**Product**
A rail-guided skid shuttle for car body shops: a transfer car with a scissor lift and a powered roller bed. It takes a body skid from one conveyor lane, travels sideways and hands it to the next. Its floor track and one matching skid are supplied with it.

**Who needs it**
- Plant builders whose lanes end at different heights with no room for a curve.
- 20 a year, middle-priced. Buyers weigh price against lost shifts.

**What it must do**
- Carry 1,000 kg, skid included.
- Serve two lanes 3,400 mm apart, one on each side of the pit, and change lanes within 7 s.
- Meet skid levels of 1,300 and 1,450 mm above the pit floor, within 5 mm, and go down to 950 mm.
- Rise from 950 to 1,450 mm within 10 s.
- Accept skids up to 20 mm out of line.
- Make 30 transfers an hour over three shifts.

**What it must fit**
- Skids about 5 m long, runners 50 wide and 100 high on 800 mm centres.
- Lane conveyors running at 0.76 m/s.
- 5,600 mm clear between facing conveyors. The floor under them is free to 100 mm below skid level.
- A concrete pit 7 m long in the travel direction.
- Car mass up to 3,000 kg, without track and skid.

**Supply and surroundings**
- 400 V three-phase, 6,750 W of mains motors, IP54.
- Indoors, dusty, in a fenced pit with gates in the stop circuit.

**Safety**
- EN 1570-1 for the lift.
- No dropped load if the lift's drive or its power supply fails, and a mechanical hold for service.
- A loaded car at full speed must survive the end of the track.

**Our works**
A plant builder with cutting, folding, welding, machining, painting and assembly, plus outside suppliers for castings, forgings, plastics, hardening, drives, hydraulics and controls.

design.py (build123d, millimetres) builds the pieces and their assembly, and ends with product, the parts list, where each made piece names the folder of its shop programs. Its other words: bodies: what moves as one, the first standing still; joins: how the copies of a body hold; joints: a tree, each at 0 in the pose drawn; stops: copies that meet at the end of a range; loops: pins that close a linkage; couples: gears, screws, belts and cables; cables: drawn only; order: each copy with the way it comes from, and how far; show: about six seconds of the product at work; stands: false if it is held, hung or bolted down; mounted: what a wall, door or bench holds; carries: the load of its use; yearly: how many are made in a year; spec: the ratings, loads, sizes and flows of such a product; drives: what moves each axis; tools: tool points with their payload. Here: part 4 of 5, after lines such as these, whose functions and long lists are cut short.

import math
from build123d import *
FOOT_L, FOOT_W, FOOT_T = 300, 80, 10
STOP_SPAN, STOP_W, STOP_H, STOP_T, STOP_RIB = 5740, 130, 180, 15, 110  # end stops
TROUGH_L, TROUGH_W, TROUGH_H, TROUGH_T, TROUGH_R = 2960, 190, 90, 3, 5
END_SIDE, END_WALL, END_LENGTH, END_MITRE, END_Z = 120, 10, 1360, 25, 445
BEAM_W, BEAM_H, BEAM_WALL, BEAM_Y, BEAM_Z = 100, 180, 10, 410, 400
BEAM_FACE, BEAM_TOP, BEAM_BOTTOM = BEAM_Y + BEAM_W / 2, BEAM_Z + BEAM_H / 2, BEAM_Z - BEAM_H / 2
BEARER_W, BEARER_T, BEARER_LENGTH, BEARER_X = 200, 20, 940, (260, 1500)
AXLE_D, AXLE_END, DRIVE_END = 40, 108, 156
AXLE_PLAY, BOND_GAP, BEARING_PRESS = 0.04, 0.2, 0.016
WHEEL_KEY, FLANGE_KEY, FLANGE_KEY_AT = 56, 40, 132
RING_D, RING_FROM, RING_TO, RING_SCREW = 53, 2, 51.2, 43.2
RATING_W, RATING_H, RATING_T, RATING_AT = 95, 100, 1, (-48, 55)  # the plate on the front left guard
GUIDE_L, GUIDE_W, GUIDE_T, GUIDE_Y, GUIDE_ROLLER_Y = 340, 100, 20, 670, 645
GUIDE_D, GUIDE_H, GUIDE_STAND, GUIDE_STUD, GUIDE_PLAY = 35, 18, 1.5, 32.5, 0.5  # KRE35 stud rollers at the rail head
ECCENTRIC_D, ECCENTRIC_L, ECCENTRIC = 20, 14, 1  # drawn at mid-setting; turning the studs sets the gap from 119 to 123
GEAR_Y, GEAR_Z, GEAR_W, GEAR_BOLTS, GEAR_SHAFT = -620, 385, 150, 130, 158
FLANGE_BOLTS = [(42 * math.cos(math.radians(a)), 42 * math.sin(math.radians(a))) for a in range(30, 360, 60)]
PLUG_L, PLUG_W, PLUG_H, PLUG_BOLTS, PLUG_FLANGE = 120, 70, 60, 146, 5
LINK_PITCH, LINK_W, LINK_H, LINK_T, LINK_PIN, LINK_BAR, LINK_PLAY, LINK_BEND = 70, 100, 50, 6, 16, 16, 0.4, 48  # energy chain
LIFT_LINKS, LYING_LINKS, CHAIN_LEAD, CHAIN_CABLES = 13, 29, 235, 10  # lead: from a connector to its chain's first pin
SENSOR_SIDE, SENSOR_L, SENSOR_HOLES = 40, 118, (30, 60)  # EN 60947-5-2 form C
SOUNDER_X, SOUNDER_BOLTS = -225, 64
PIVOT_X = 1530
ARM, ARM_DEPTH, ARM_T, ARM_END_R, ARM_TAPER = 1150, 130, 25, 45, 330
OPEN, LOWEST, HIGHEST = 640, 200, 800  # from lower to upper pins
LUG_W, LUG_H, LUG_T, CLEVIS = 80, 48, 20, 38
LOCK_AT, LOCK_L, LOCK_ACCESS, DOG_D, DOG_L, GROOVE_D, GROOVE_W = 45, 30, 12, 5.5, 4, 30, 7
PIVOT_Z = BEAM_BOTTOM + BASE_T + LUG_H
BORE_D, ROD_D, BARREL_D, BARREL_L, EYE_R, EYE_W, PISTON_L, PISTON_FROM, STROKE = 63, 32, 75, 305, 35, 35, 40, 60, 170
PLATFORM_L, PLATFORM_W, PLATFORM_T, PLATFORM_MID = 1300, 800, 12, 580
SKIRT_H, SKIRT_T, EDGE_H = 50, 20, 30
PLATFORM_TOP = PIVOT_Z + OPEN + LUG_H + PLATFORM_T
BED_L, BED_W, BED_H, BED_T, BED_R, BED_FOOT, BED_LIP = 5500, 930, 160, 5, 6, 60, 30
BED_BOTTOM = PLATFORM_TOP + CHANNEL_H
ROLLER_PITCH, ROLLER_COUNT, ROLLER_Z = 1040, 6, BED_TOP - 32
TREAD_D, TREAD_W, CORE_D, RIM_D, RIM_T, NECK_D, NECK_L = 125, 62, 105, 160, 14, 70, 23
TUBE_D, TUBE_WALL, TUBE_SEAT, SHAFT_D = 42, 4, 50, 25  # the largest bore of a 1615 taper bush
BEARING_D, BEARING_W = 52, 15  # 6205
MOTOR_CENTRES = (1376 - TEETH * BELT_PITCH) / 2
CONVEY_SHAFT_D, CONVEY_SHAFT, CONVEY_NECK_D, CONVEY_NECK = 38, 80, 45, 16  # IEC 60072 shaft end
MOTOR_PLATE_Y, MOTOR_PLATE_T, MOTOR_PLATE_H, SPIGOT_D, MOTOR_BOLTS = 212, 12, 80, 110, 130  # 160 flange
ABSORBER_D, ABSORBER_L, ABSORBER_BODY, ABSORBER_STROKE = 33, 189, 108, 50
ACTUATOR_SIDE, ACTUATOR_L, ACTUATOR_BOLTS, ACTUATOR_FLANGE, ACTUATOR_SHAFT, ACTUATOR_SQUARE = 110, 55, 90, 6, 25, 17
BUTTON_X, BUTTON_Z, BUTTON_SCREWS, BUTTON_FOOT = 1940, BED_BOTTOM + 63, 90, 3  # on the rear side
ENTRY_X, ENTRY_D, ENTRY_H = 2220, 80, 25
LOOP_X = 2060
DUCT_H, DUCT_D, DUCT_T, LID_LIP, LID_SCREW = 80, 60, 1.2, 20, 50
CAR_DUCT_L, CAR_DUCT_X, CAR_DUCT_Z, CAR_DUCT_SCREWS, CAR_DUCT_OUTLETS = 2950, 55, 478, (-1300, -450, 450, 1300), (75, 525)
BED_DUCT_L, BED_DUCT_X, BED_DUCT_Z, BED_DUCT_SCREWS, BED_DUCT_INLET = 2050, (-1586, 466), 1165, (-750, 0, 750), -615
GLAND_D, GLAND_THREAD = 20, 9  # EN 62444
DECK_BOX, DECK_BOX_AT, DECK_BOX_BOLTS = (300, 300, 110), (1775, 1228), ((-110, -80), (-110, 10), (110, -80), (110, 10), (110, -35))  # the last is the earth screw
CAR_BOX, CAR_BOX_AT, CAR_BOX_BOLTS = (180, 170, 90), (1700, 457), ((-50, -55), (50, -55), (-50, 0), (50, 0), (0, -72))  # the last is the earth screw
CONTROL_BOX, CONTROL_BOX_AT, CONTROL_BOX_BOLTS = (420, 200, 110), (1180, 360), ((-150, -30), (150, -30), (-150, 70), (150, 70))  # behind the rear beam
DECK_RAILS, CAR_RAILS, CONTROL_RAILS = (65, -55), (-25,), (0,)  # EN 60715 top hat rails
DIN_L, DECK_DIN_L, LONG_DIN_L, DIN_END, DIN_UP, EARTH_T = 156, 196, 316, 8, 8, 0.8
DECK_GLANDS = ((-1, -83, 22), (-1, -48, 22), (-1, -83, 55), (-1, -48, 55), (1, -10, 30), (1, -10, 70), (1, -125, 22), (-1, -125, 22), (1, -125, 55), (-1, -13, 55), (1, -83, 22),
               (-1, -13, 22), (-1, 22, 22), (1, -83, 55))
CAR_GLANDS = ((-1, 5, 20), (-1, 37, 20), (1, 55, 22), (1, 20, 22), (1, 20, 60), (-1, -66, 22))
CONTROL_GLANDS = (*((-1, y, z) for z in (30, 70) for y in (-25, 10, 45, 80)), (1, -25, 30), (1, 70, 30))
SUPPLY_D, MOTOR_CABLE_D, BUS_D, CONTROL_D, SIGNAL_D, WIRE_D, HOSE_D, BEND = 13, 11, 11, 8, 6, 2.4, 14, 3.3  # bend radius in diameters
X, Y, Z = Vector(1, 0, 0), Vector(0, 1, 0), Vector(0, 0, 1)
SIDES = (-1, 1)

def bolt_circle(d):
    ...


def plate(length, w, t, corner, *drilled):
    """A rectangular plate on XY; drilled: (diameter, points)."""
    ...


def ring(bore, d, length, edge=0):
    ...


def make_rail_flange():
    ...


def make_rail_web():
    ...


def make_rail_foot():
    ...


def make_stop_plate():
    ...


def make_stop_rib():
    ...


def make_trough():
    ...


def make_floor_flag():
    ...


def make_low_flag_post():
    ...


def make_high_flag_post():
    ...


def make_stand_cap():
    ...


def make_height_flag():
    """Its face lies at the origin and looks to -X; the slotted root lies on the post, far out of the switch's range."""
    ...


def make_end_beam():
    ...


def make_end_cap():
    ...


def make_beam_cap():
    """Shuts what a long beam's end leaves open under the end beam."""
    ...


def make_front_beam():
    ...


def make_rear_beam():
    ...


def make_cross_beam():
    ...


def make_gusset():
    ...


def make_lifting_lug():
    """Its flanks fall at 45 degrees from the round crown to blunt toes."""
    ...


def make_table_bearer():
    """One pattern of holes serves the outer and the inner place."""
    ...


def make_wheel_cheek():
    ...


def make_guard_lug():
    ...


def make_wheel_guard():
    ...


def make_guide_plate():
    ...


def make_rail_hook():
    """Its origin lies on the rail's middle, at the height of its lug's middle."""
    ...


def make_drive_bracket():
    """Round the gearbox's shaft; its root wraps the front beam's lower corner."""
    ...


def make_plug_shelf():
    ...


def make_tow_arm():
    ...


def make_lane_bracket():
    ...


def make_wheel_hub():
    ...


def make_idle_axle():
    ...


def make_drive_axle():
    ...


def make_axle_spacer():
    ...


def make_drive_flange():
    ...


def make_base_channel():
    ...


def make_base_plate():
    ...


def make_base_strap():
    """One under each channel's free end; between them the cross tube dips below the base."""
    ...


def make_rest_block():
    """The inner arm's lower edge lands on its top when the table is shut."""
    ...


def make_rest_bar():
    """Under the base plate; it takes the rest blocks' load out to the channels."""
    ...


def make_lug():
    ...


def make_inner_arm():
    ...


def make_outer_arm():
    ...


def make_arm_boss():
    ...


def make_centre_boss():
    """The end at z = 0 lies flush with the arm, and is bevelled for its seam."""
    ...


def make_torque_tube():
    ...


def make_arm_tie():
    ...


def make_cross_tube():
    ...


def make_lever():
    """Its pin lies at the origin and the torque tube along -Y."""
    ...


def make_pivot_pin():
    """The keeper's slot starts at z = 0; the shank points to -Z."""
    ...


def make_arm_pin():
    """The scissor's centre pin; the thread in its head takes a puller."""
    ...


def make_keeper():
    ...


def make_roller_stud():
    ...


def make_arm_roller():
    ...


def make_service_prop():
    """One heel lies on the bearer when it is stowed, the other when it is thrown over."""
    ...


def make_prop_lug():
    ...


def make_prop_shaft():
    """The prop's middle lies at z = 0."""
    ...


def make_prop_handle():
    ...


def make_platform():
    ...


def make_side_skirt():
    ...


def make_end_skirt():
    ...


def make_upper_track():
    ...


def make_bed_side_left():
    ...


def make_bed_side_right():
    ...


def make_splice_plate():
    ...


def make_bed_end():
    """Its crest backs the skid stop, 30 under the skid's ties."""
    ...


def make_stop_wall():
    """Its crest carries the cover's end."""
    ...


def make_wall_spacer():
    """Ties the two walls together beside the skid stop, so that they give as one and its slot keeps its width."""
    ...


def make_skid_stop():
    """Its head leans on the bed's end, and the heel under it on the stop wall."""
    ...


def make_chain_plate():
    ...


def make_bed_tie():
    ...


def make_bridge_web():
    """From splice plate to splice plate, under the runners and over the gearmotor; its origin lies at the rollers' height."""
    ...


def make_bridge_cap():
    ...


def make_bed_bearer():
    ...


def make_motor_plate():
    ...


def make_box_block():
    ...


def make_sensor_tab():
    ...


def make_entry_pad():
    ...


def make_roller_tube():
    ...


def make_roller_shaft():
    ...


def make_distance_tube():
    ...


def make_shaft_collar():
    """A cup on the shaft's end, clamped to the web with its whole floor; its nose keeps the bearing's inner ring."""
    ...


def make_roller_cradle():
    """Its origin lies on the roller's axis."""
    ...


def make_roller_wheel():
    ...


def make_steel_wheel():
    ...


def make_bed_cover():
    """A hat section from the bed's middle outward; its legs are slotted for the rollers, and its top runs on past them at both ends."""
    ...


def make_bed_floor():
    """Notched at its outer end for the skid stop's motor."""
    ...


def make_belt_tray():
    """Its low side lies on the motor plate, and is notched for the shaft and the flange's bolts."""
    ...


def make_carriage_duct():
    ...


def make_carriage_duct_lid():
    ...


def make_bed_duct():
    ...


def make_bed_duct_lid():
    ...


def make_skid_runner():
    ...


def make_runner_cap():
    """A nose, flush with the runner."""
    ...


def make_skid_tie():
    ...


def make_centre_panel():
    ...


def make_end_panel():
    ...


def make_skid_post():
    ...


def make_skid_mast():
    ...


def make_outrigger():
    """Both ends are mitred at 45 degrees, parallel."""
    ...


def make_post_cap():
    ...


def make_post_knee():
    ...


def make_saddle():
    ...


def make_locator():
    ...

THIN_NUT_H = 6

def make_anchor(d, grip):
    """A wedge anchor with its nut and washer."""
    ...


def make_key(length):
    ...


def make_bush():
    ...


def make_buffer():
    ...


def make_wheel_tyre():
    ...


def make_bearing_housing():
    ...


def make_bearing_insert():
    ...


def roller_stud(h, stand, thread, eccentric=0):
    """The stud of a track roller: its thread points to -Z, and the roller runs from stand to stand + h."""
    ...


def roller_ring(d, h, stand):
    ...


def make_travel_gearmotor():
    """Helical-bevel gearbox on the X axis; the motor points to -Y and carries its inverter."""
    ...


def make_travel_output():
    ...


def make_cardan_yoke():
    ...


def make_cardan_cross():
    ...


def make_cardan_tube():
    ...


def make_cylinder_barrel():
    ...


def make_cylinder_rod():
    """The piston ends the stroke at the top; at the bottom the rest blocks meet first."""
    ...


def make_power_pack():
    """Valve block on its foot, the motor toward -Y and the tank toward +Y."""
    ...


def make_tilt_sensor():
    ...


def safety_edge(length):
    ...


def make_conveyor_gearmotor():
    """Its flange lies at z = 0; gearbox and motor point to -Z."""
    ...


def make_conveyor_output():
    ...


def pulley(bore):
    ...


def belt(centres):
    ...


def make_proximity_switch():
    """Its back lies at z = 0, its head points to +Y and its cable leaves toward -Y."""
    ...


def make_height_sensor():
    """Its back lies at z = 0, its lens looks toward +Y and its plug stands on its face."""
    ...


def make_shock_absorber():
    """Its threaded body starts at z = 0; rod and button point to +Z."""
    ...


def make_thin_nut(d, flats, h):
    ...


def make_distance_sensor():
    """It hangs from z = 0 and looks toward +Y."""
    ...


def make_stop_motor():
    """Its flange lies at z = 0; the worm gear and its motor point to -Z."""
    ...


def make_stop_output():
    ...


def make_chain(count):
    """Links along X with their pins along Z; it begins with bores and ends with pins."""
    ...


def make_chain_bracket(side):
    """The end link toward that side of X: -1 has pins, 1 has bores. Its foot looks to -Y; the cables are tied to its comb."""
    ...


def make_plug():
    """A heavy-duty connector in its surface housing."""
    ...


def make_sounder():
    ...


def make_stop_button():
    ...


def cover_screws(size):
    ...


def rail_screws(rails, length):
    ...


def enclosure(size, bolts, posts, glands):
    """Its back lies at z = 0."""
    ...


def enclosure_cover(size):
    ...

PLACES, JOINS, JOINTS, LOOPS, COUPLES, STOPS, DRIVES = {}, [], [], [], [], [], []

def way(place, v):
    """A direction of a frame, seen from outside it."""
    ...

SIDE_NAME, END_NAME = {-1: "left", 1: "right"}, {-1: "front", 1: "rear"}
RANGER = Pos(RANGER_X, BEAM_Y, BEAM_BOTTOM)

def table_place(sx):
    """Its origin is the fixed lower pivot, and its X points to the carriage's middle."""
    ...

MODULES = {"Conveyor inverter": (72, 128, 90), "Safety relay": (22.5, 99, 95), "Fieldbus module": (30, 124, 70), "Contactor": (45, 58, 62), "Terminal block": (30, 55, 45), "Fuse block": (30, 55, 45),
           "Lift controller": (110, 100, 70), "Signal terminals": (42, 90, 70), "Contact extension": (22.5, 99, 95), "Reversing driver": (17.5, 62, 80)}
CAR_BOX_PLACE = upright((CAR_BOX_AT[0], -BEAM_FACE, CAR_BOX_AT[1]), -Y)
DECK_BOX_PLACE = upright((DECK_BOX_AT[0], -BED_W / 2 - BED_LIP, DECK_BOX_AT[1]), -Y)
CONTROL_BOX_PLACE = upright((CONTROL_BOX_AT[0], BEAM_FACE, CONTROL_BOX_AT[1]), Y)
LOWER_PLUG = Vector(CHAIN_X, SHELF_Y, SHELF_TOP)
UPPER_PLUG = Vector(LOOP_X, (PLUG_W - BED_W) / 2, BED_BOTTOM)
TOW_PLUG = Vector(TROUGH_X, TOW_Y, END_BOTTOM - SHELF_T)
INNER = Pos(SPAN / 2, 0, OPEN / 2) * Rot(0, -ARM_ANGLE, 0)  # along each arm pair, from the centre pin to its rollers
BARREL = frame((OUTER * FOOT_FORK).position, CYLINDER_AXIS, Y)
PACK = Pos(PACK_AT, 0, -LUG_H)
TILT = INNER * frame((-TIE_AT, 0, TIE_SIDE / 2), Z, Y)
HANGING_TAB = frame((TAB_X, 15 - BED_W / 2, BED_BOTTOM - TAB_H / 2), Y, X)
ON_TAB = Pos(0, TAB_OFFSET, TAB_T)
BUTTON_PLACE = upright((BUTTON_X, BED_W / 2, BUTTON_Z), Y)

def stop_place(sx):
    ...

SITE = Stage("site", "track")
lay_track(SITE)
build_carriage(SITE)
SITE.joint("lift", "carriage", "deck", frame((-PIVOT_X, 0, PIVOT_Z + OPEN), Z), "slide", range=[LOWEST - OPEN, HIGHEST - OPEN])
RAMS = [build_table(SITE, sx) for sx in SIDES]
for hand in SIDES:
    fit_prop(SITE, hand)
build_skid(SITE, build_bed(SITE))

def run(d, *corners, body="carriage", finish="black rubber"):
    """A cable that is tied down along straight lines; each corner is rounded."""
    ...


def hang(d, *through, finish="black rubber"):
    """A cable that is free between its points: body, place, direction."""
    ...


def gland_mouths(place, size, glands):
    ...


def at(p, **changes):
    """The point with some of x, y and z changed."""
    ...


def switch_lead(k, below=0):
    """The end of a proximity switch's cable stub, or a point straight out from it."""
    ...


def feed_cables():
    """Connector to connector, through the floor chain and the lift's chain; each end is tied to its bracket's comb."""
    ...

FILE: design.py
def carriage_cables():
    travel, left_pump, lift_power, power, contactors, right_pump = gland_mouths(CAR_BOX_PLACE, CAR_BOX, CAR_GLANDS)
    lane, limit, drive, left_valves, right_valves, bus, coils, lift_bus, ranger, sounder = gland_mouths(CONTROL_BOX_PLACE, CONTROL_BOX, CONTROL_GLANDS)
    motor_outlet, lane_outlet = (CAR_DUCT_X + x for x in CAR_DUCT_OUTLETS)
    under, over, middle = BEAM_BOTTOM - 15, END_Z + END_SIDE / 2 + 13, -BEAM_FACE - DUCT_D / 2
    duct_start, duct_end, below = CAR_DUCT_X - CAR_DUCT_L / 2, CAR_DUCT_X + CAR_DUCT_L / 2, BEAM_BOTTOM - BEARER_T - 12

    def ducted(gland, past, y, z):
        """From the control box, under the right table's bearer, and up into the duct's right end."""
        x = duct_end + past
        return gland, at(gland, x=x), at(gland, x=x, z=below), (x, y, below), (x, y, z)

    tow, plug = ([end + (s * 25, -PLUG_W / 2, up * PLUG_H / 2) for s in SIDES] for end, up in ((TOW_PLUG, -1), (LOWER_PLUG, 1)))
    lines = [
        (SUPPLY_D, tow[1], at(tow[1], y=-20), (1865, -170, under), at(power, x=1865, z=under), at(power, x=1865), power),
        (BUS_D, tow[0], at(tow[0], y=30), (1800, 30, tow[0].Z), (1800, 250, under), at(bus, x=1800, z=under), at(bus, x=1800), bus),
        (CONTROL_D, contactors, at(contactors, x=1885), at(contactors, x=1885, z=below), at(coils, x=1885, z=below), at(coils, x=1885), coils),
        (MOTOR_CABLE_D, lift_power, at(lift_power, x=1855), (1925, -560, over), (plug[0].X, -560, over), at(plug[0], y=-495), plug[0]),
        (BUS_D, lift_bus, at(lift_bus, x=1905), at(lift_bus, x=1905, z=over), (1905, -300, over), (plug[1].X - 90, -300, over), (plug[1].X + 110, -300, over + 10),
         at(plug[1], x=plug[1].X + 110, y=-495), at(plug[1], y=-495), plug[1]),
    ]
    inverter = Vector(65, GEAR_Y - 245, GEAR_Z + 65)
    drop = Vector(motor_outlet, middle + 6, under - 5)
    lines.append((MOTOR_CABLE_D, travel, at(drop, z=travel.Z), drop, at(drop, y=inverter.Y), at(inverter, x=drop.X), inverter))
    drop, inlet = Vector(motor_outlet, middle - 6, under + 10), inverter + Y * 40
    lines.append((CONTROL_D, *ducted(drive, 32, drop.Y, 475), at(drop, z=475), drop, at(drop, y=inlet.Y), at(inlet, x=drop.X), inlet))
    for k, (gland, s) in enumerate(zip((limit, lane), SIDES)):
        hole = Vector(lane_outlet + 5 * s, middle - 6, 459 - 4 * s)
        lines.append((SIGNAL_D, *ducted(gland, 18 - 4 * s, hole.Y, hole.Z), hole, at(hole, z=390), switch_lead(k, 50), switch_lead(k)))
    horn, laser = Vector(SOUNDER_X + 26, BEAM_Y, BEAM_TOP + 25), (RANGER * Pos(27.5, 0, -60)).position
    lines.append((SIGNAL_D, sounder, at(sounder, x=sounder.X - 70), at(sounder, x=sounder.X - 70, z=BEAM_TOP + 8), at(horn, x=sounder.X - 70, z=BEAM_TOP + 8), at(horn, x=horn.X + 150, z=BEAM_TOP + 8),
                  at(horn, x=horn.X + 60), horn))
    lines.append((SIGNAL_D, ranger, at(ranger, x=ranger.X - 70), at(ranger, x=ranger.X - 70, z=laser.Z), at(laser, x=ranger.X - 70), laser))
    packs, valves = ({sx: (table_place(sx) * PACK * Pos(-100, y, 32)).position for sx in SIDES} for y in (-90, -110))
    behind, floor = PIVOT_X + 150, BEAM_BOTTOM + 25
    for d, start, y, x, end in ((MOTOR_CABLE_D, [left_pump], left_pump.Y, -behind, packs[-1]), (CONTROL_D, ducted(left_valves, 43, middle - 6, left_pump.Z), middle - 6, -behind - 20, valves[-1])):
        out = y - 20
        lines.append((d, *start, (duct_start - 60, y, left_pump.Z), (duct_start - 160, out, 390), (x, out, 390), (x, out, over), (x, -200, over), (x, -200, floor), at(end, x=x + 60, z=floor + 15), end))
    drop = Vector(PIVOT_X, right_pump.Y, under - 35)
    lines.append((MOTOR_CABLE_D, right_pump, at(right_pump, x=drop.X), drop, at(drop, y=packs[1].Y), at(packs[1], x=behind, z=drop.Z), at(packs[1], x=behind, z=floor + 5), packs[1]))
    lines.append((CONTROL_D, right_valves, at(right_valves, x=behind), at(right_valves, x=behind, z=below), at(valves[1], x=behind, z=below), at(valves[1], x=behind, z=floor + 5), valves[1]))
    return [run(*line) for line in lines]


def table_cables(sx):
    table, side = table_place(sx), SIDE_NAME[sx]
    on = lambda body, place, p, v: (body, (table * place * Pos(p)).position, way(table * place, Vector(v)))
    arms, barrel = f"{side} inner arms", f"{side} barrel"
    return [
        hang(SIGNAL_D, on(arms, TILT, (0, 17, 14), Y), on(arms, INNER, (-ARM / 2, -20, 30), -X - Z), on("carriage", Location(), (50, -60, -35), X), on("carriage", PACK, (-100, -70, 32), X)),
        # Hose EN 857 2SC DN6, 710 long; it hangs free from the pack to the cylinder's swivel port
        hang(HOSE_D, on("carriage", PACK, (65, 18, 55), X), on("carriage", PACK, (255, 140, 10), (6, 8, -1)), on("carriage", PACK, (415, 250, 80), (7, -1, 7)),
             on(barrel, BARREL, (BARREL_D / 2 + 50, 0, 80), -X), on(barrel, BARREL, (BARREL_D / 2 + 22, 0, 80), -X)),
    ]


def deck_cables():
    motor, right_slow, left, height, power, bus, right, edges, stop, left_blade, right_blade, left_slow, left_end, right_end = gland_mouths(DECK_BOX_PLACE, DECK_BOX, DECK_GLANDS)
    far_hole, near_hole = (x + BED_DUCT_INLET for x in BED_DUCT_X)
    duct_end, web = BED_DUCT_X[1] + BED_DUCT_L / 2, -BED_W / 2
    lines = []
    for d, gland, x in ((MOTOR_CABLE_D, power, LOOP_X - 30), (BUS_D, bus, LOOP_X)):
        plug = UPPER_PLUG + (x - LOOP_X, -PLUG_W / 2, -PLUG_H / 2)
        lines.append((d, plug, at(plug, y=gland.Y), at(gland, x=x), gland))

    def ducted(gland, hole, depth, up, inside):
        y, z = web - depth, BED_DUCT_Z + up
        return gland, at(gland, x=duct_end + 85), (duct_end + 10, y, z), (hole, y, z), (hole, inside, z)

    def risen(k):
        """Up into a skid switch's stub."""
        return at(switch_lead(k), z=low), switch_lead(k)

    terminals = Vector(-95, MOTOR_PLATE_Y - 300, BED_DUCT_Z - 6)
    low, laser = BED_BOTTOM + 18, (HANGING_TAB * ON_TAB * Pos(0, 0, SENSOR_SIDE + 15)).position
    lines += [
        (MOTOR_CABLE_D, *ducted(motor, near_hole, 38, -6, -380), at(terminals, y=-220), terminals),
        (SIGNAL_D, *ducted(left_slow, far_hole + 7, 22, 2, -425), (far_hole + 120, -425, low), *risen(2)),
        (SIGNAL_D, *ducted(left, far_hole, 51, -5, -425), at(switch_lead(3), x=switch_lead(3).X + 60, z=low), *risen(3)),
        (SIGNAL_D, *ducted(height, far_hole, 45, 8, -380), (far_hole, -380, low), at(laser, y=-350), laser),
        (SIGNAL_D, *ducted(left_end, far_hole - 7, 24, 2, -370), at(switch_lead(6), x=far_hole - 7, y=-370), at(switch_lead(6), x=far_hole - 7), switch_lead(6)),
    ]
    drop = Vector(right_slow.X - 60, right_slow.Y, BED_BOTTOM - 20)
    lines.append((SIGNAL_D, right_slow, at(right_slow, x=drop.X), drop, at(drop, y=-390), at(switch_lead(4), y=-390, z=drop.Z), switch_lead(4, 20), switch_lead(4)))
    drop = Vector(right_end.X + 75, right_end.Y, PLATFORM_TOP - 40)
    across = at(switch_lead(7), x=BUTTON_X + 12)
    lines.append((SIGNAL_D, right_end, at(right_end, x=drop.X), drop, at(drop, x=across.X, y=web), at(across, y=web + 65), across, switch_lead(7)))
    drop = Vector(right.X + 53, right.Y, PLATFORM_TOP - 12)
    lines.append((SIGNAL_D, right, at(right, x=drop.X), drop, at(drop, y=-370), at(drop, y=-370, z=low), *risen(5)))
    blades, beneath = {sx: (stop_place(sx) * Pos(0, -ACTUATOR_SIDE / 2, -ACTUATOR_L / 2)).position for sx in SIDES}, BED_BOTTOM - 4
    lines.append((SIGNAL_D, *ducted(left_blade, far_hole, 30, 1, -350), (far_hole, -280, beneath), at(blades[-1], y=-280, z=beneath), at(blades[-1], z=beneath), blades[-1]))
    turn, foot = Vector(right_blade.X + 330, web - 10, beneath - 3), web + BED_FOOT / 2
    lines.append((SIGNAL_D, right_blade, at(right_blade, x=turn.X - 150), at(turn, z=right_blade.Z), turn, at(turn, y=foot), at(blades[1], y=foot, z=beneath), at(blades[1], z=beneath), blades[1]))
    button, under, dip = (BUTTON_PLACE * Pos(0, -35, 35)).position, BED_BOTTOM - 12, Vector(stop.X + 60, stop.Y, drop.Z - 20)
    lines.append((SIGNAL_D, stop, at(stop, x=dip.X), dip, at(dip, x=BUTTON_X, y=web), (BUTTON_X, web + 65, under), at(button, z=under), button))
    edge = Vector(edges.X - 60, -PLATFORM_W / 2, PIVOT_Z + OPEN + LUG_H - SKIRT_H - EDGE_H / 2)
    inner_end = PIVOT_X - PLATFORM_MID - PLATFORM_L / 2
    lines.append((SIGNAL_D, edges, at(edges, x=edge.X), at(edge, y=edges.Y), edge))
    link = [Vector(x, edge.Y + SKIRT_T / 2, z) for x, z in ((inner_end, edge.Z), (inner_end - 25, edge.Z), (inner_end - 25, low))]
    lines.append((SIGNAL_D, *link, *(at(p, x=-p.X) for p in link[::-1])))
    return [run(*line, body="deck") for line in lines]


def terminal(piece, k, end, x, depth):
    """A point on the upper (end 1) or lower (end -1) row of a module's terminals."""
    return (PLACES[piece][k] * Pos(x, end * MODULES[piece][1] / 2, depth)).position


def box_wires(body, mouths, ends, links):
    """The stripped cores from each gland to its terminals, and the links between the modules; out and back side by side."""
    turn, wires = 5 * WIRE_D, []
    for mouth, (piece, k, end, x, depth) in zip(mouths, ends):
        point = terminal(piece, k, end, x, depth)
        inward = X * math.copysign(1, point.X - mouth.X)
        lane = point + (Z * end - inward) * turn
        straight = [(at(lane, x=mouth.X + inward.X * 70), inward)] * (abs(point.X - mouth.X) > 100)
        wires.append([(mouth, inward), *straight, (lane, inward), (point, -end * Z)])
    for a, b in links:
        start, stop = terminal(*a), terminal(*b)
        crown = at((start + stop) / 2, z=a[2] * (max(a[2] * start.Z, a[2] * stop.Z) + turn))
        wires.append([(start, a[2] * Z), *[(crown, at(stop - start, z=0))] * (a[2] == b[2]), (stop, -b[2] * Z)])
    pair = ((-WIRE_D / 2, "brown plastic"), (WIRE_D / 2, "blue plastic"))
    return [hang(WIRE_D, *((body, p + Y * aside, v) for p, v in wire), finish=colour) for wire in wires for aside, colour in pair]

def control_wires():
    strip, fuses, relay, inverter, inputs, contactor = "Terminal block", "Fuse block", "Safety relay", "Conveyor inverter", "Fieldbus module", "Contactor"
    signals, controller, extension, driver = "Signal terminals", "Lift controller", "Contact extension", "Reversing driver"
    stop_relay, edge_relay, deck_relay = range(3)
    car_ends = [(strip, 0, 1, -10, 8), (contactor, 0, 1, 0, 16), (strip, 0, 1, 0, 8), (strip, 0, 1, 5, 16), (contactor, 1, 1, 12, 30), (contactor, 1, -1, 0, 14)]
    car_links = [((strip, 0, -1, -10, 22), (contactor, 0, -1, 0, 22)), ((strip, 0, 1, 10, 8), (contactor, 1, 1, 0, 8)), ((contactor, 1, 1, -12, 30), (contactor, 0, 1, 12, 30))]
    control_ends = [(signals, 0, -1, -12, 12), (signals, 0, 1, -14, 10), (signals, 0, 1, 0, 18), (signals, 1, 1, -10, 24), (signals, 1, -1, -10, 34), (signals, 0, -1, 4, 38),
                    (signals, 1, 1, 4, 32), (signals, 0, 1, 12, 38), (signals, 2, -1, 8, 20), (signals, 2, 1, 8, 20)]
    control_links = [((signals, 0, -1, 16, 8), (relay, stop_relay, -1, -5, 8)),  # 24 V, the stop channels and the limit switch
                     ((signals, 0, -1, 16, 16), (relay, edge_relay, -1, -5, 16)),  # the safety edges
                     ((relay, stop_relay, 1, -5, 8), (signals, 0, 1, 14, 8)),  # the travel inverter's safe torque off
                     ((relay, stop_relay, 1, 5, 48), (controller, 0, 1, -30, 38)),  # the supply of the contactors' outputs
                     ((relay, stop_relay, -1, 0, 48), (relay, edge_relay, -1, 0, 48)),  # the valves' supply passes both relays
                     ((relay, edge_relay, 1, 0, 16), (controller, 0, 1, -45, 16)),
                     ((signals, 0, -1, 12, 21), (controller, 0, -1, -48, 21)),  # the controller's own 24 V, the fieldbus and the lane switch
                     ((controller, 0, -1, -40, 26), (signals, 1, -1, 12, 26)),  # valves, contactor coils, tilt sensors and thermal switches
                     ((controller, 0, -1, 40, 12), (signals, 2, -1, -12, 12))]  # laser and sounder
    deck_ends = [(strip, 1, -1, 0, 8), (strip, 3, -1, -10, 13), (strip, 3, -1, -5, 18), (strip, 3, -1, 0, 23), (fuses, 0, 1, 8, 23),
                 (inputs, 0, -1, 5, 35), (strip, 3, -1, 10, 8), (strip, 2, -1, -5, 8), (strip, 2, -1, 5, 8), (driver, 0, -1, 0, 30), (driver, 1, -1, 0, 22),
                 (inputs, 0, 1, -8, 14), (inputs, 0, 1, 0, 22), (inputs, 0, 1, 8, 35)]
    deck_links = [((strip, 1, 1, 0, 12), (inverter, 0, -1, -25.5, 12)), ((fuses, 0, 1, 0, 12), (inverter, 0, -1, 5, 12)),
                  ((strip, 2, 1, 8, 12), (relay, deck_relay, -1, -4, 12)),  # the stop channels
                  ((strip, 3, 1, 0, 12), (inputs, 0, -1, 4.5, 12)),
                  ((inputs, 0, 1, -8, 35), (inverter, 0, 1, 20, 35)),  # the fieldbus: the conveyor's run, direction and speed
                  ((relay, deck_relay, -1, -4, 48), (inverter, 0, -1, 16, 48)),  # the conveyor's safe torque off
                  ((relay, deck_relay, 1, -2, 48), (extension, 0, 1, 2, 48)),  # the extension's coils and feedback
                  ((strip, 3, 1, -12, 8), (extension, 0, -1, 2, 8)),  # 24 V to its safety contacts
                  *(((extension, 0, -1, x, 16), (driver, k, 1, 0, 16)) for k, x in enumerate((-9, 7))),  # and from them alone to the stop motors' drivers
                  *(((inputs, 0, -1, -13, depth), (driver, k, 1, 6, depth)) for k, depth in enumerate((38, 30)))]  # open, shut and the end switches
    deck_mouths = gland_mouths(DECK_BOX_PLACE, DECK_BOX, DECK_GLANDS)
    chain_mouth, chain_end = deck_mouths[5], (strip, 2, 1, -5, 22)  # the lift chain's cores for the stop channels and the safety edges, and the relay's 24 V
    earths = [hang(WIRE_D, (body, terminal(*start), start[2] * Z), (body, (lug * Pos(18, 0, 3)).position, -X), finish="green plastic")
              for body, lug, start in zip(("carriage", "deck"), PLACES["Earth lug"], ((strip, 0, -1, 8, 8), (strip, 3, 1, 10, 14)))]
    return (box_wires("carriage", gland_mouths(CAR_BOX_PLACE, CAR_BOX, CAR_GLANDS), car_ends, car_links)
            + box_wires("carriage", gland_mouths(CONTROL_BOX_PLACE, CONTROL_BOX, CONTROL_GLANDS), control_ends, control_links)
            + box_wires("deck", [*deck_mouths, chain_mouth], [*deck_ends, chain_end], deck_links) + earths)


# The control cabinet stands apart; its cables end at the connector in the trough. The pit is fenced, and its gates are in the cabinet's stop circuit.
# Rail 1: 400 V three-phase with earth, from the cabinet's 16 A breaker and main contactor; 4 x 2.5 mm2 in the floor chain to the carriage box, which holds only this rail and the contactors' coils.
# Rail 2: 24 V, 5.5 A at most, from the cabinet's supply and 8 A electronic fuse; 2 x 1.5 mm2 with the fieldbus and both stop channels in the floor chain's second cable, to the control box.
# Both rails go on through the lift chain to the deck box: 4 x 1.5 mm2, and 24 V with the bus and 8 cores for the stop channels and the edges. Both 400 V boxes earth their frames by a lug.
# Travel motor 3 kW, 6.4 A, 13 A at peak: its own inverter, which drives the brake and reads the absolute encoder; 4 x 2.5 mm2, and a control cable with 24 V, bus and both channels of safe torque off.
# That inverter's built-in 100 W resistor takes the energy of the braking ramps.
# Pump motors 2 x 1.5 kW, 3.5 A each: one 9 A contactor each in the carriage box; 4 x 1.5 mm2. Coils and mirror contacts: 7 x 0.5 mm2 to the lift controller.
# Each pack's seat valve, proportional valves (1.2 A together), thermal switch and 4-20 mA tilt sensor: 12 x 0.5 mm2 from its terminal box to the lift controller.
# The lift controller, on the fieldbus: 2 analogue inputs (tilt), 4 proportional outputs (raise, lower), 5 switched outputs (2 seat valves, 2 contactors, sounder), 6 inputs.
# It keeps the tables level by their tilt and stops them at taught heights; a difference of 3 mm, or either thermal switch, shuts both seat valves and stops both pumps.
# Conveyor motor 0.75 kW, 1.9 A, 4 A at peak, and its brake: the inverter in the deck box, on the fieldbus and behind 6.3 A fuses, and its brake output; cable 7 x 1.5 mm2.
# That inverter loses some 35 W while it runs; the box's 0.3 m2 of steel shed this at 20 K.
# Laser, on the bus: the car's true place, whatever the wheels slip. The controller checks the braking ramp by it from 600 before each lane, and drops the stop relay if the car is too fast.
# Lane switch and sounder: 3 x 0.34 mm2 each, to the lift controller. The limit switch lies in the stop relay's input, and reads a flag beyond each lane.
# Four skid switches, the height switch at each end, and the hanging laser that checks the tilt sensors against the floor: 0.34 mm2, to the fieldbus module in the deck box.
# Skid stop motors 1.9 A, limited to 3 A, one at a time and never with the lift: one reversing driver each in the deck box, which also reads the two end switches; 6 x 0.5 mm2. The fieldbus module gives only the direction.
# A skid stop opens only while the lane switch and the height switch at its own end are made; the car and the lift move only with both stops shut.
# A blade can shut between the ties of a skid that overhangs, so they also need the four skid switches all made or all free, and the lane's conveyor to report its end clear.
# A skid runs on at 760 mm/s toward the shut far stop. Its slow-down switch ramps it to 150 mm/s within 470; from the stop switch, 545 further on, it creeps 160 to the middle.
# If the stop switch is made less than 1.2 s after the slow-down switch, or without it, the brake closes and halts the skid within 220, short of the absorber, which takes it if that fails too.
# Stop button, two channels in series with the cabinet's: 4 x 0.34 mm2 to the deck box's safety relay, which takes the conveyor inverter's torque off and drops the control box's stop relay.
# That relay's contact extension cuts the 24 V of both reversing drivers, each by two contacts in series; the worms then hold the skid stops where they are.
# The stop relay takes the travel inverter's torque off, and cuts the 24 V of both contactors' coils and of all the valves.
# The chained safety edges: 4 x 0.34 mm2, by the lift chain to the edge relay, which cuts the seat and lowering valves' 24 V as well; the pumps can still raise the deck off what it met.
# Without current the brakes close and the seat valves hold the cylinders.
CABLES = [*feed_cables(), *carriage_cables(), *table_cables(-1), *table_cables(1), *deck_cables(), *control_wires()]

# ================================================================ pieces
S235, S355, C45, ALLOY, GALVANISED = "mild steel S235", "structural steel S355", "steel C45", "alloy steel 42CrMo4", "galvanised steel DX51D"
YELLOW, BLACK, ZINC, BLACKENED = "#d8ac08 paint", "#1c1e1c paint", "zinc steel", "blackened steel"
MOTOR_GREY, BOX_GREY, EDGE_GREY = "#566062 paint", "#a6a8a6 paint", "#24282c rubber"
FLANGE_BEARING = "flange bearing UCF208"
GUIDE_ROLLER, ENTRY_ROLLER = "stud track roller KRE35 with eccentric collar, sealed, M16 x 1.5", "nylon guide roller 80 x 25 on M16 stud"
TRAVEL_MOTOR = "geared brake motor 400 V 3 kW, helical-bevel 19:1, with inverter, built-in braking resistor and absolute encoder"
CONVEYOR_MOTOR = "geared brake motor 400 V 0.75 kW, helical 12:1, flange 160"
CARDAN_SHAFT = "cardan shaft 900 N m with DIN 100 flanges and length compensation"
STOP_MOTOR = "geared motor 24 V 45 W, self-locking worm, 12 N m, 10 rpm, with two end switches and square shaft"
CHAIN = f"energy chain {LINK_W} x {LINK_H}, pitch {LINK_PITCH}, bend radius 85, with end brackets and strain relief"
CYLINDER = f"hydraulic cylinder {BORE_D}/{ROD_D} x {STROKE}, 250 bar, single-acting, with dry eye bushes, hose-burst valve and swivel port"
COARSE = {5: 0.8, 8: 1.25, 12: 1.75, 16: 2}


def made(material, finish):
    return {"material": material, "finish": finish}


def bought(name, finish, material, grams=None, threads=None):
    return {key: value for key, value in dict(bought=name, finish=finish, material=material, grams=grams, threads=threads).items() if value}


def male(d, z0, z1, pitch=None):
    return {"male": True, "d": d, "pitch": pitch or COARSE[d], "from": [0, 0, z0], "to": [0, 0, z1]}


def female(d, start, end, pitch):
    return {"male": False, "d": d, "pitch": pitch, "from": list(start), "to": list(end)}


def tapped(d, points, z0, z1):
    return [female(d, (x, y, z0), (x, y, z1), COARSE[d]) for x, y in points]


CAR_POSTS, DECK_POSTS, CONTROL_POSTS = rail_screws(CAR_RAILS, DIN_L), rail_screws(DECK_RAILS, DECK_DIN_L), rail_screws(CONTROL_RAILS, LONG_DIN_L)


def box_threads(size, posts):
    return tapped(5, cover_screws(size), size[2], size[2] - 15) + tapped(5, posts, DIN_UP, 0)


# Screws in tapped holes, set screws and the guide nuts go in with medium thread locker.
PIECES = {
    "Rail flange": made(S235, YELLOW),
    "Rail web": made(S235, YELLOW),
    "Rail foot": made(S235, YELLOW),
    "Stop plate": made(S355, YELLOW),
    "Stop rib": made(S235, YELLOW),
    "Cable trough": made(S235, YELLOW),
    "End cap": made(S235, YELLOW),
    "Beam cap": made(S235, YELLOW),
    "Gusset": made(S235, YELLOW),
    "Guard lug": made(S235, YELLOW),
    "Wheel guard": made(S355, YELLOW),
    "Connector shelf": made(S235, YELLOW),
    "Tow arm": made(S235, YELLOW),
    "Side skirt": made(S235, YELLOW),
    "End skirt": made(S235, YELLOW),
    "Bed side left": made(S235, YELLOW),
    "Bed side right": made(S235, YELLOW),
    "Splice plate": made(S235, YELLOW),
    "Bed end": made(S355, YELLOW),
    "Bed tie": made(S235, YELLOW),
    "Bed bearer": made(S235, YELLOW),
    "Motor plate": made(S235, YELLOW),
    "Box block": made(S235, YELLOW),
    "Sensor tab": made(S235, YELLOW),
    "Entry pad": made(S235, YELLOW),
    "Skid runner": made(S235, YELLOW),
    "Runner cap": made(S235, YELLOW),
    "Skid tie": made(S235, YELLOW),
    "Skid post": made(S235, YELLOW),
    "Skid mast": made(S235, YELLOW),
    "Outrigger": made(S235, YELLOW),
    "Post cap": made(S235, YELLOW),
    "Post knee": made(S235, YELLOW),
    "Saddle": made(S235, YELLOW),
    "Front beam": made(S355, YELLOW),
    "Rear beam": made(S355, YELLOW),
    "Cross beam": made(S355, YELLOW),
    "End beam": made(S355, YELLOW),
    "Table bearer": made(S355, YELLOW),
    "Wheel cheek": made(S355, YELLOW),
    "Guide plate": made(S355, YELLOW),
    "Drive bracket": made(S355, YELLOW),
    "Platform": made(S355, YELLOW),
    "Base plate": made(S355, BLACK),
    "Base strap": made(S355, BLACK),
    "Base channel": made(S355, BLACK),
    "Rest block": made(S355, BLACK),
    "Rest bar": made(S355, BLACK),
    "Lug": made(S355, BLACK),
    "Torque tube": made(S355, BLACK),
    "Lever": made(S355, BLACK),
    "Inner arm": made(S355, BLACK),
    "Outer arm": made(S355, BLACK),
    "Arm boss": made(S355, BLACK),
    "Arm tie": made(S355, BLACK),
    "Cross tube": made(S355, BLACK),
    "Upper track": made(S355, BLACK),
    "Service prop": made(S355, BLACK),
    "Floor flag": made(S235, ZINC),
    "Lane bracket": made(S235, ZINC),
    "Pin keeper": made(S235, ZINC),
    "Bed cover": made(GALVANISED, ZINC),
    "Bed floor": made(GALVANISED, ZINC),
    "Belt tray": made(GALVANISED, ZINC),
    "Centre panel": made(GALVANISED, ZINC),
    "End panel": made(GALVANISED, ZINC),
    "Wheel hub": made(C45, BLACKENED),
    "Drive axle": made(C45, BLACKENED),
    "Idle axle": made(C45, BLACKENED),
    "Axle spacer": made(S235, BLACKENED),
    "Drive flange": made(C45, BLACKENED),
    "Pivot pin": made(ALLOY, BLACKENED),
    "Arm pin": made(ALLOY, BLACKENED),
    "Roller stud": made(ALLOY, BLACKENED),
    "Arm roller": made(ALLOY, BLACKENED),
    "Roller tube": made(S235, ZINC),
    "Roller shaft": made("hardened shaft steel", "steel"),
    "Distance tube": made(S235, ZINC),
    "Shaft collar": made(S235, BLACKENED),
    "Roller wheel": made(C45, BLACKENED),
    "Steel wheel": made(C45, BLACKENED),
    "Locator": made(C45, BLACKENED),
    "Rail hook": made(S355, YELLOW),
    "Stop wall": made(S355, YELLOW),
    "Skid stop": made(S355, YELLOW),
    "Roller cradle": made(S235, YELLOW),
    "Chain plate": made(S235, YELLOW),
    "Prop lug": made(S355, YELLOW),
    "Prop shaft": made(S355, BLACK),
    "Prop handle": made(S355, BLACK),
    "Centre boss": made(S355, BLACK),
    "Wall spacer": made(S235, YELLOW),
    "Bridge web": made(S235, YELLOW),
    "Bridge cap": made(S235, YELLOW),
    "Lifting lug": made(S355, YELLOW),
    "Low flag post": made(S235, YELLOW),
    "High flag post": made(S235, YELLOW),
    "Stand cap": made(S235, YELLOW),
    "Height flag": made(S235, ZINC),
    "Rail anchor": bought("anchor bolt M16 x 140 with nut and washer", ZINC, "steel", threads=[male(16, 0, -FOOT_T)]),
    "Floor anchor": bought("anchor bolt M8 x 60 with nut and washer", ZINC, "steel", threads=[male(8, 0, -TROUGH_T)]),
    "Long floor anchor": bought("anchor bolt M8 x 75 with nut and washer", ZINC, "steel", threads=[male(8, 0, -TROUGH_T - PLUG_FLANGE)]),
    "Buffer": bought("cellular polyurethane buffer 125 x 190, 2 kJ, with M12 stud", "black rubber", "polyurethane", 1400, [male(12, 0, -STOP_T)]),
    "Wheel tyre": bought("polyurethane tyre 250 x 70 x 200 on a steel band, for bonding", "#4a3020 rubber", "polyurethane", 3200),
    "Bush": bought("flanged bronze bush with graphite plugs 40 x 50 x 35, flange 65 x 5, dry running", "bronze", "phosphor bronze"),
    "Wheel key": bought("parallel key DIN 6885 A 12 x 8 x 56", "steel", "steel"),
    "Flange key": bought("parallel key DIN 6885 A 12 x 8 x 40", "steel", "steel"),
    "Bearing housing": bought(FLANGE_BEARING, "dark grey paint", "cast iron", 1550),
    "Bearing insert": bought(FLANGE_BEARING, "steel", "steel", 350, [female(8, (0, -RING_D / 2, RING_SCREW), (0, -AXLE_D / 2, RING_SCREW), 1.25)]),
    "Guide stud": bought(GUIDE_ROLLER, "steel", "steel", 105, [male(16, 17 - GUIDE_STUD, -GUIDE_STUD, 1.5)]),
    "Guide roller": bought(GUIDE_ROLLER, "steel", "steel", 70),
    "Travel gearmotor": bought(TRAVEL_MOTOR, MOTOR_GREY, "cast iron", 62000, [female(12, (-GEAR_W / 2, y, z), (24 - GEAR_W / 2, y, z), 1.75) for y, z in bolt_circle(GEAR_BOLTS)]),
    "Travel output shaft": bought(TRAVEL_MOTOR, "steel", "steel", 3000),
    "Cardan yoke": bought(CARDAN_SHAFT, "dark grey paint", "steel", 950, tapped(8, FLANGE_BOLTS, 0, 12)),
    "Cardan cross": bought(CARDAN_SHAFT, "steel", "steel", 450),
    "Cardan tube": bought(CARDAN_SHAFT, "#4a2f28 paint", "steel", 10500),
    "Cylinder barrel": bought(CYLINDER, BLACK, "steel", 6500),
    "Cylinder rod": bought(CYLINDER, "chrome", "steel", 3200),
    "Power pack": bought("hydraulic power pack 400 V 1.5 kW with thermal switch, 3.5 l/min, 180 bar, relief 200 bar, 24 V proportional and seat valves", "light grey paint", "aluminium", 26000),
    "Tilt sensor": bought("inclination sensor 24 V, 4-20 mA", "black plastic", "PBT", 90),
    "Side safety edge": bought("self-adhesive safety edge 20 x 30 x 1300", EDGE_GREY, "rubber", 600),
    "End safety edge": bought("self-adhesive safety edge 20 x 30 x 760", EDGE_GREY, "rubber", 350),
    "Conveyor gearmotor": bought(CONVEYOR_MOTOR, MOTOR_GREY, "cast iron", 22000, tapped(8, bolt_circle(MOTOR_BOLTS), 0, -12)),
    "Conveyor output shaft": bought(CONVEYOR_MOTOR, "steel", "steel", 1000),
    "Motor pulley": bought("timing pulley 40-8M-30 with taper clamp bush 1615, bore 38", "steel", "steel", 1900),
    "Roller pulley": bought("timing pulley 40-8M-30 with taper clamp bush 1615, bore 42", "steel", "steel", 1800),
    "Motor belt": bought("high-power timing belt HTD 1376-8M-30, aramid cord, 2100 N working pull", "black rubber", "rubber", 220),
    "Roller belt": bought("high-power timing belt HTD 2400-8M-30, aramid cord, 2100 N working pull", "black rubber", "rubber", 380),
    "Roller tread": bought("polyurethane tread 125 x 62 x 105 on a steel band, for bonding", "#303236 rubber", "polyurethane", 270),
    "Bearing outer ring": {"bought": "BEARING 6205"},
    "Bearing inner ring": {"bought": "BEARING 6205"},
    "Entry stud": bought(ENTRY_ROLLER, "steel", "steel", 130, [male(16, 0, -GUIDE_T)]),
    "Entry roller": bought(ENTRY_ROLLER, "#4c5560 plastic", "PA6", 200),
    "Proximity switch": bought("inductive proximity switch 40 x 40 x 118, 24 V, range 20, flush mountable, head turns five ways", "dark grey plastic", "PBT", 220),
    "Height sensor": bought("laser distance sensor 24 V, 2 m, 1 mm, 4-20 mA, reads bare concrete", "dark grey plastic", "PBT", 200),
    "Shock absorber": bought(f"hydraulic safety shock absorber M{ABSORBER_D} x 1.5, stroke {ABSORBER_STROKE}, 620 J, set for 1000 kg at 0.76 m/s", BLACKENED, "steel", 630, [male(ABSORBER_D, ABSORBER_BODY, 0, 1.5)]),
    "Absorber nut": bought(f"lock nut M{ABSORBER_D} x 1.5 for a shock absorber", BLACKENED, "steel", threads=[female(ABSORBER_D, (0, 0, 0), (0, 0, THIN_NUT_H), 1.5)]),
    "Connector": bought("heavy-duty connector 500 V 35 A with signal contacts, in surface housing", "black paint", "aluminium", 700),
    "Sounder": bought("warning sounder 24 V 2 W", "black plastic", "ABS", 200),
    "Distance sensor": bought("laser distance sensor 24 V, 10 m, 1 mm, with fieldbus", "dark grey plastic", "PBT", 600),
    "Reflector": bought("self-adhesive reflector 100 x 100", "light grey plastic", "acrylic", 30),
    "Rating plate": bought("self-adhesive aluminium rating plate", "aluminium", "aluminium"),
    "Stop gearmotor": bought(STOP_MOTOR, MOTOR_GREY, "aluminium", 1400),
    "Stop output shaft": bought(STOP_MOTOR, "steel", "steel", 200),
    "Chain link": bought(CHAIN, "black plastic", "PA6", 110),
    "Floor chain": bought(CHAIN, "black plastic", "PA6", 3200),
    "Chain bracket with pins": bought(CHAIN, "black plastic", "PA6", 130),
    "Chain bracket with bores": bought(CHAIN, "black plastic", "PA6", 130),
    "Control box": bought("steel enclosure 420 x 200 x 110, IP66", YELLOW, "steel", 2800, box_threads(CONTROL_BOX, CONTROL_POSTS)),
    "Control box cover": bought("enclosure cover 420 x 200 with gasket", YELLOW, "steel", 1200),
    "Stop button": bought("emergency stop button in housing, two channels, 24 V", "#c0281e plastic", "PC", 250),
    "Carriage box": bought("steel enclosure 180 x 170 x 90, IP66", YELLOW, "steel", 1300, box_threads(CAR_BOX, CAR_POSTS)),
    "Carriage box cover": bought("enclosure cover 180 x 170 with gasket", YELLOW, "steel", 450),
    "Deck box": bought("steel enclosure 300 x 300 x 110, IP66", BOX_GREY, "steel", 2900, box_threads(DECK_BOX, DECK_POSTS)),
    "Deck box cover": bought("enclosure cover 300 x 300 with gasket", BOX_GREY, "steel", 1250),
    "Carriage duct": bought(f"steel cable trunking 80 x 60 with knock-outs, {CAR_DUCT_L} long", ZINC, "steel"),
    "Carriage duct lid": bought(f"lid for steel cable trunking 80, {CAR_DUCT_L} long", ZINC, "steel"),
    "Bed duct": bought(f"steel cable trunking 80 x 60 with knock-outs, {BED_DUCT_L} long", ZINC, "steel"),
    "Bed duct lid": bought(f"lid for steel cable trunking 80, {BED_DUCT_L} long", ZINC, "steel"),
    "Duct grommet": bought("rubber grommet 25 in a hole of 30, for thin sheet", "black rubber", "rubber"),
    "Frame grommet": bought("rubber grommet 25 in a hole of 30, for a wall of 6", "black rubber", "rubber"),
    "Cable gland": bought("cable gland M20 x 1.5 with sealing lip, IP68", "dark grey plastic", "PA6", 12, [male(GLAND_D, 0, -GLAND_THREAD, 1.5)]),
    "Gland nut": bought("lock nut DIN 46319 M20 x 1.5 for a cable gland", "dark grey plastic", "PA6", 2, [female(GLAND_D, (0, 0, 0), (0, 0, THIN_NUT_H), 1.5)]),
    "Module rail": bought("top hat rail EN 60715 35 x 7.5 x 156", ZINC, "steel", 50),
    "Deck module rail": bought("top hat rail EN 60715 35 x 7.5 x 196", ZINC, "steel", 62),
    "Long module rail": bought("top hat rail EN 60715 35 x 7.5 x 316", ZINC, "steel", 100),
    "Lift controller": bought("valve controller 24 V with fieldbus, 2 inputs 4-20 mA, 8 inputs, 4 proportional and 6 switched outputs of 2 A on two supplies, with rail clip", "grey plastic", "PA6", 400),
    "Signal terminals": bought("terminal block 24 V 10 A, 24 poles on three levels, with rail clip", "grey plastic", "PA6", 150),
    "Earth lug": bought("ring terminal M8 for 2.5 mm2, earth lug", "steel", "copper"),
    "Toothed lock washer": bought("toothed lock washer DIN 6798 A 8.4", ZINC, "steel"),
    "Conveyor inverter": bought("inverter 400 V 0.75 kW with fieldbus, safe torque off and brake output, with rail clip", "grey plastic", "PA6", 900),
    "Safety relay": bought("safety relay 24 V, two channels, four safety contacts of 6 A, with rail clip", "grey plastic", "PA6", 200),
    "Contact extension": bought("safety relay extension 24 V, four safety contacts of 6 A, with rail clip", "grey plastic", "PA6", 180),
    "Reversing driver": bought("reversing motor driver 24 V 5 A, H-bridge with current limit and two end switch inputs, with rail clip", "grey plastic", "PA6", 70),
    "Fieldbus module": bought("fieldbus module 24 V, 12 inputs, 1 input 4-20 mA and 4 outputs, with rail clip", "grey plastic", "PA6", 150),
    "Contactor": bought("mini contactor 400 V 9 A, coil 24 V, with rail clip", "grey plastic", "PA6", 190),
    "Terminal block": bought("terminal block 800 V 32 A, five poles on three levels, with rail clip", "grey plastic", "PA6", 80),
    "Fuse block": bought("fused terminals 500 V, 3 x 6.3 A, and earth terminal, with rail clip", "grey plastic", "PA6", 80),
    "Bolt M8x20": {"bought": "ISO4017 M8x20"},
    "Bolt M8x40": {"bought": "ISO4017 M8x40"},
    "Bolt M10x20": {"bought": "ISO4017 M10x20"},
    "Bolt M12x20": {"bought": "ISO4017 M12x20"},
    "Bolt M12x25": {"bought": "ISO4017 M12x25"},
    "Bolt M12x30": {"bought": "ISO4017 M12x30"},
    "Bolt M12x35": {"bought": "ISO4017 M12x35"},
    "Bolt M14x30": {"bought": "ISO4017 M14x30"},
    "Cap screw M5x45": {"bought": "ISO4762 M5x45"},
    "Cap screw M6x16": {"bought": "ISO4762 M6x16"},
    "Cap screw M8x10": {"bought": "ISO4762 M8x10"},
    "Cap screw M8x16": {"bought": "ISO4762 M8x16"},
    "Cap screw M8x20": {"bought": "ISO4762 M8x20"},
    "Button screw M5x8": {"bought": "ISO7380 M5x8"},
    "Button screw M5x10": {"bought": "ISO7380 M5x10"},
    "Button screw M5x20": {"bought": "ISO7380 M5x20"},
    "Button screw M5x16": {"bought": "ISO7380 M5x16"},
    "Set screw M8x8": {"bought": "ISO4026 M8x8"},
    "Set screw M8x10": {"bought": "ISO4026 M8x10"},
    "Set screw M8x25": {"bought": "ISO4026 M8x25"},
    "Dog point set screw M8x30": bought("set screw with dog point ISO 4028 M8 x 30, 45H, with thread lock", BLACKENED, "steel", threads=[male(8, 0, DOG_L - LOCK_L)]),
    "Lid screw": {"bought": "TAPPING 4.2x9.5"},
    "Lock nut M8": {"bought": "ISO7040 M8"},
    "Guide nut": {"bought": "ISO4035 M16x1.5"},
    "Clinch nut M5": {"bought": "CLINCH M5"},
    "Washer M12": bought("large washer ISO 7093 for M12, 13 x 37 x 3", ZINC, "steel"),
    "Washer M16": {"bought": "ISO7089 M16"},
    "Spring pin": bought("spring pin ISO 8752 6 x 60", BLACKENED, "steel"),
}
for title, entry in PIECES.items():
    if "bought" not in entry:
        entry["folder"] = title.lower().replace(" ", "_")


def copies(piece, shape):
    return [place * shape for place in PLACES[piece]]


if __name__ == "__main__":
    assembly = Compound(children=[
        *copies("Rail flange", make_rail_flange()),  # Rail flange
        *copies("Rail web", make_rail_web()),  # Rail web
        *copies("Rail foot", make_rail_foot()),  # Rail foot
        *copies("Stop plate", make_stop_plate()),  # Stop plate
        *copies("Stop rib", make_stop_rib()),  # Stop rib
        *copies("Cable trough", make_trough()),  # Cable trough
        *copies("End cap", make_end_cap()),  # End cap
        *copies("Beam cap", make_beam_cap()),  # Beam cap
        *copies("Gusset", make_gusset()),  # Gusset
        *copies("Guard lug", make_guard_lug()),  # Guard lug
        *copies("Wheel guard", make_wheel_guard()),  # Wheel guard
        *copies("Connector shelf", make_plug_shelf()),  # Connector shelf
        *copies("Tow arm", make_tow_arm()),  # Tow arm
        *copies("Side skirt", make_side_skirt()),  # Side skirt
        *copies("End skirt", make_end_skirt()),  # End skirt
        *copies("Bed side left", make_bed_side_left()),  # Bed side left
        *copies("Bed side right", make_bed_side_right()),  # Bed side right
        *copies("Splice plate", make_splice_plate()),  # Splice plate
        *copies("Bed end", make_bed_end()),  # Bed end
        *copies("Bed tie", make_bed_tie()),  # Bed tie
        *copies("Bed bearer", make_bed_bearer()),  # Bed bearer
        *copies("Motor plate", make_motor_plate()),  # Motor plate
        *copies("Box block", make_box_block()),  # Box block
        *copies("Sensor tab", make_sensor_tab()),  # Sensor tab
        *copies("Entry pad", make_entry_pad()),  # Entry pad
        *copies("Skid runner", make_skid_runner()),  # Skid runner
        *copies("Runner cap", make_runner_cap()),  # Runner cap
        *copies("Skid tie", make_skid_tie()),  # Skid tie
        *copies("Skid post", make_skid_post()),  # Skid post
        *copies("Skid mast", make_skid_mast()),  # Skid mast
        *copies("Outrigger", make_outrigger()),  # Outrigger
        *copies("Post cap", make_post_cap()),  # Post cap
        *copies("Post knee", make_post_knee()),  # Post knee
        *copies("Saddle", make_saddle()),  # Saddle
        *copies("Front beam", make_front_beam()),  # Front beam
        *copies("Rear beam", make_rear_beam()),  # Rear beam
        *copies("Cross beam", make_cross_beam()),  # Cross beam
        *copies("End beam", make_end_beam()),  # End beam
        *copies("Table bearer", make_table_bearer()),  # Table bearer
        *copies("Wheel cheek", make_wheel_cheek()),  # Wheel cheek
        *copies("Guide plate", make_guide_plate()),  # Guide plate
        *copies("Drive bracket", make_drive_bracket()),  # Drive bracket
        *copies("Platform", make_platform()),  # Platform
        *copies("Base plate", make_base_plate()),  # Base plate
        *copies("Base strap", make_base_strap()),  # Base strap
        *copies("Base channel", make_base_channel()),  # Base channel
        *copies("Rest block", make_rest_block()),  # Rest block
        *copies("Rest bar", make_rest_bar()),  # Rest bar
        *copies("Lug", make_lug()),  # Lug
        *copies("Torque tube", make_torque_tube()),  # Torque tube
        *copies("Lever", make_lever()),  # Lever
        *copies("Inner arm", make_inner_arm()),  # Inner arm
        *copies("Outer arm", make_outer_arm()),  # Outer arm
        *copies("Arm boss", make_arm_boss()),  # Arm boss
        *copies("Arm tie", make_arm_tie()),  # Arm tie
        *copies("Cross tube", make_cross_tube()),  # Cross tube
        *copies("Upper track", make_upper_track()),  # Upper track
        *copies("Service prop", make_service_prop()),  # Service prop
        *copies("Floor flag", make_floor_flag()),  # Floor flag
        *copies("Lane bracket", make_lane_bracket()),  # Lane bracket
        *copies("Pin keeper", make_keeper()),  # Pin keeper
        *copies("Carriage duct", make_carriage_duct()),  # Carriage duct
        *copies("Carriage duct lid", make_carriage_duct_lid()),  # Carriage duct lid
        *copies("Bed duct", make_bed_duct()),  # Bed duct
        *copies("Bed duct lid", make_bed_duct_lid()),  # Bed duct lid
        *copies("Bed cover", make_bed_cover()),  # Bed cover
        *copies("Bed floor", make_bed_floor()),  # Bed floor
        *copies("Belt tray", make_belt_tray()),  # Belt tray
        *copies("Centre panel", make_centre_panel()),  # Centre panel
        *copies("End panel", make_end_panel()),  # End panel
        *copies("Wheel hub", make_wheel_hub()),  # Wheel hub
        *copies("Drive axle", make_drive_axle()),  # Drive axle
        *copies("Idle axle", make_idle_axle()),  # Idle axle
        *copies("Axle spacer", make_axle_spacer()),  # Axle spacer
        *copies("Drive flange", make_drive_flange()),  # Drive flange
        *copies("Pivot pin", make_pivot_pin()),  # Pivot pin
        *copies("Arm pin", make_arm_pin()),  # Arm pin
        *copies("Roller stud", make_roller_stud()),  # Roller stud
        *copies("Arm roller", make_arm_roller()),  # Arm roller
        *copies("Roller tube", make_roller_tube()),  # Roller tube
        *copies("Roller shaft", make_roller_shaft()),  # Roller shaft
        *copies("Distance tube", make_distance_tube()),  # Distance tube
        *copies("Shaft collar", make_shaft_collar()),  # Shaft collar
        *copies("Roller wheel", make_roller_wheel()),  # Roller wheel
        *copies("Steel wheel", make_steel_wheel()),  # Steel wheel
        *copies("Locator", make_locator()),  # Locator
        *copies("Rail hook", make_rail_hook()),  # Rail hook
        *copies("Stop wall", make_stop_wall()),  # Stop wall
        *copies("Skid stop", make_skid_stop()),  # Skid stop
        *copies("Roller cradle", make_roller_cradle()),  # Roller cradle
        *copies("Chain plate", make_chain_plate()),  # Chain plate
        *copies("Prop lug", make_prop_lug()),  # Prop lug
        *copies("Prop shaft", make_prop_shaft()),  # Prop shaft
        *copies("Prop handle", make_prop_handle()),  # Prop handle
        *copies("Centre boss", make_centre_boss()),  # Centre boss
        *copies("Wall spacer", make_wall_spacer()),  # Wall spacer
        *copies("Bridge web", make_bridge_web()),  # Bridge web
        *copies("Bridge cap", make_bridge_cap()),  # Bridge cap
        *copies("Lifting lug", make_lifting_lug()),  # Lifting lug
        *copies("Low flag post", make_low_flag_post()),  # Low flag post
        *copies("High flag post", make_high_flag_post()),  # High flag post
        *copies("Stand cap", make_stand_cap()),  # Stand cap
        *copies("Height flag", make_height_flag()),  # Height flag
        *copies("Rail anchor", make_anchor(16, FOOT_T)),  # Rail anchor
        *copies("Floor anchor", make_anchor(8, TROUGH_T)),  # Floor anchor
        *copies("Long floor anchor", make_anchor(8, TROUGH_T + PLUG_FLANGE)),  # Long floor anchor
        *copies("Buffer", make_buffer()),  # Buffer
        *copies("Wheel tyre", make_wheel_tyre()),  # Wheel tyre
        *copies("Bush", make_bush()),  # Bush
        *copies("Wheel key", make_key(WHEEL_KEY)),  # Wheel key
        *copies("Flange key", make_key(FLANGE_KEY)),  # Flange key
        *copies("Bearing housing", make_bearing_housing()),  # Bearing housing
        *copies("Bearing insert", make_bearing_insert()),  # Bearing insert
        *copies("Guide stud", roller_stud(GUIDE_H, GUIDE_STAND, GUIDE_STUD, ECCENTRIC)),  # Guide stud
        *copies("Guide roller", roller_ring(GUIDE_D, GUIDE_H, GUIDE_STAND)),  # Guide roller
        *copies("Travel gearmotor", make_travel_gearmotor()),  # Travel gearmotor

        *copies("Travel output shaft", make_travel_output()),  # Travel output shaft
        *copies("Cardan yoke", make_cardan_yoke()),  # Cardan yoke
        *copies("Cardan cross", make_cardan_cross()),  # Cardan cross
        *copies("Cardan tube", make_cardan_tube()),  # Cardan tube
        *copies("Cylinder barrel", make_cylinder_barrel()),  # Cylinder barrel
        *copies("Cylinder rod", make_cylinder_rod()),  # Cylinder rod
        *copies("Power pack", make_power_pack()),  # Power pack
        *copies("Tilt sensor", make_tilt_sensor()),  # Tilt sensor
        *copies("Side safety edge", safety_edge(PLATFORM_L)),  # Side safety edge
        *copies("End safety edge", safety_edge(PLATFORM_W - 2 * SKIRT_T)),  # End safety edge
        *copies("Conveyor gearmotor", make_conveyor_gearmotor()),  # Conveyor gearmotor
        *copies("Conveyor output shaft", make_conveyor_output()),  # Conveyor output shaft
        *copies("Motor pulley", pulley(CONVEY_SHAFT_D)),  # Motor pulley
        *copies("Roller pulley", pulley(TUBE_D)),  # Roller pulley
        *copies("Motor belt", belt(MOTOR_CENTRES)),  # Motor belt
        *copies("Roller belt", belt(ROLLER_PITCH)),  # Roller belt
        *copies("Roller tread", ring(CORE_D + BOND_GAP, TREAD_D, TREAD_W, 1)),  # Roller tread
        *copies("Bearing outer ring", ring(34.2, BEARING_D, BEARING_W)),  # Bearing outer ring
        *copies("Bearing inner ring", ring(SHAFT_D, 33.6, BEARING_W)),  # Bearing inner ring
        *copies("Entry stud", roller_stud(ENTRY_H, 7, GUIDE_T)),  # Entry stud
        *copies("Entry roller", roller_ring(ENTRY_D, ENTRY_H, 7)),  # Entry roller
        *copies("Proximity switch", make_proximity_switch()),  # Proximity switch
        *copies("Height sensor", make_height_sensor()),  # Height sensor
        *copies("Shock absorber", make_shock_absorber()),  # Shock absorber
        *copies("Absorber nut", make_thin_nut(ABSORBER_D, 41, THIN_NUT_H)),  # Absorber nut
        *copies("Connector", make_plug()),  # Connector
        *copies("Sounder", make_sounder()),  # Sounder
        *copies("Distance sensor", make_distance_sensor()),  # Distance sensor
        *copies("Reflector", plate(100, 100, 2, 3)),  # Reflector
        *copies("Rating plate", plate(RATING_W, RATING_H, RATING_T, 4)),  # Rating plate
        *copies("Stop gearmotor", make_stop_motor()),  # Stop gearmotor
        *copies("Stop output shaft", make_stop_output()),  # Stop output shaft
        *copies("Chain link", make_chain(1)),  # Chain link
        *copies("Floor chain", make_chain(LYING_LINKS)),  # Floor chain
        *copies("Chain bracket with pins", make_chain_bracket(-1)),  # Chain bracket with pins
        *copies("Chain bracket with bores", make_chain_bracket(1)),  # Chain bracket with bores
        *copies("Control box", enclosure(CONTROL_BOX, CONTROL_BOX_BOLTS, CONTROL_POSTS, CONTROL_GLANDS)),  # Control box
        *copies("Control box cover", enclosure_cover(CONTROL_BOX)),  # Control box cover
        *copies("Stop button", make_stop_button()),  # Stop button
        *copies("Carriage box", enclosure(CAR_BOX, CAR_BOX_BOLTS, CAR_POSTS, CAR_GLANDS)),  # Carriage box
        *copies("Carriage box cover", enclosure_cover(CAR_BOX)),  # Carriage box cover
        *copies("Deck box", enclosure(DECK_BOX, DECK_BOX_BOLTS, DECK_POSTS, DECK_GLANDS)),  # Deck box
        *copies("Deck box cover", enclosure_cover(DECK_BOX)),  # Deck box cover
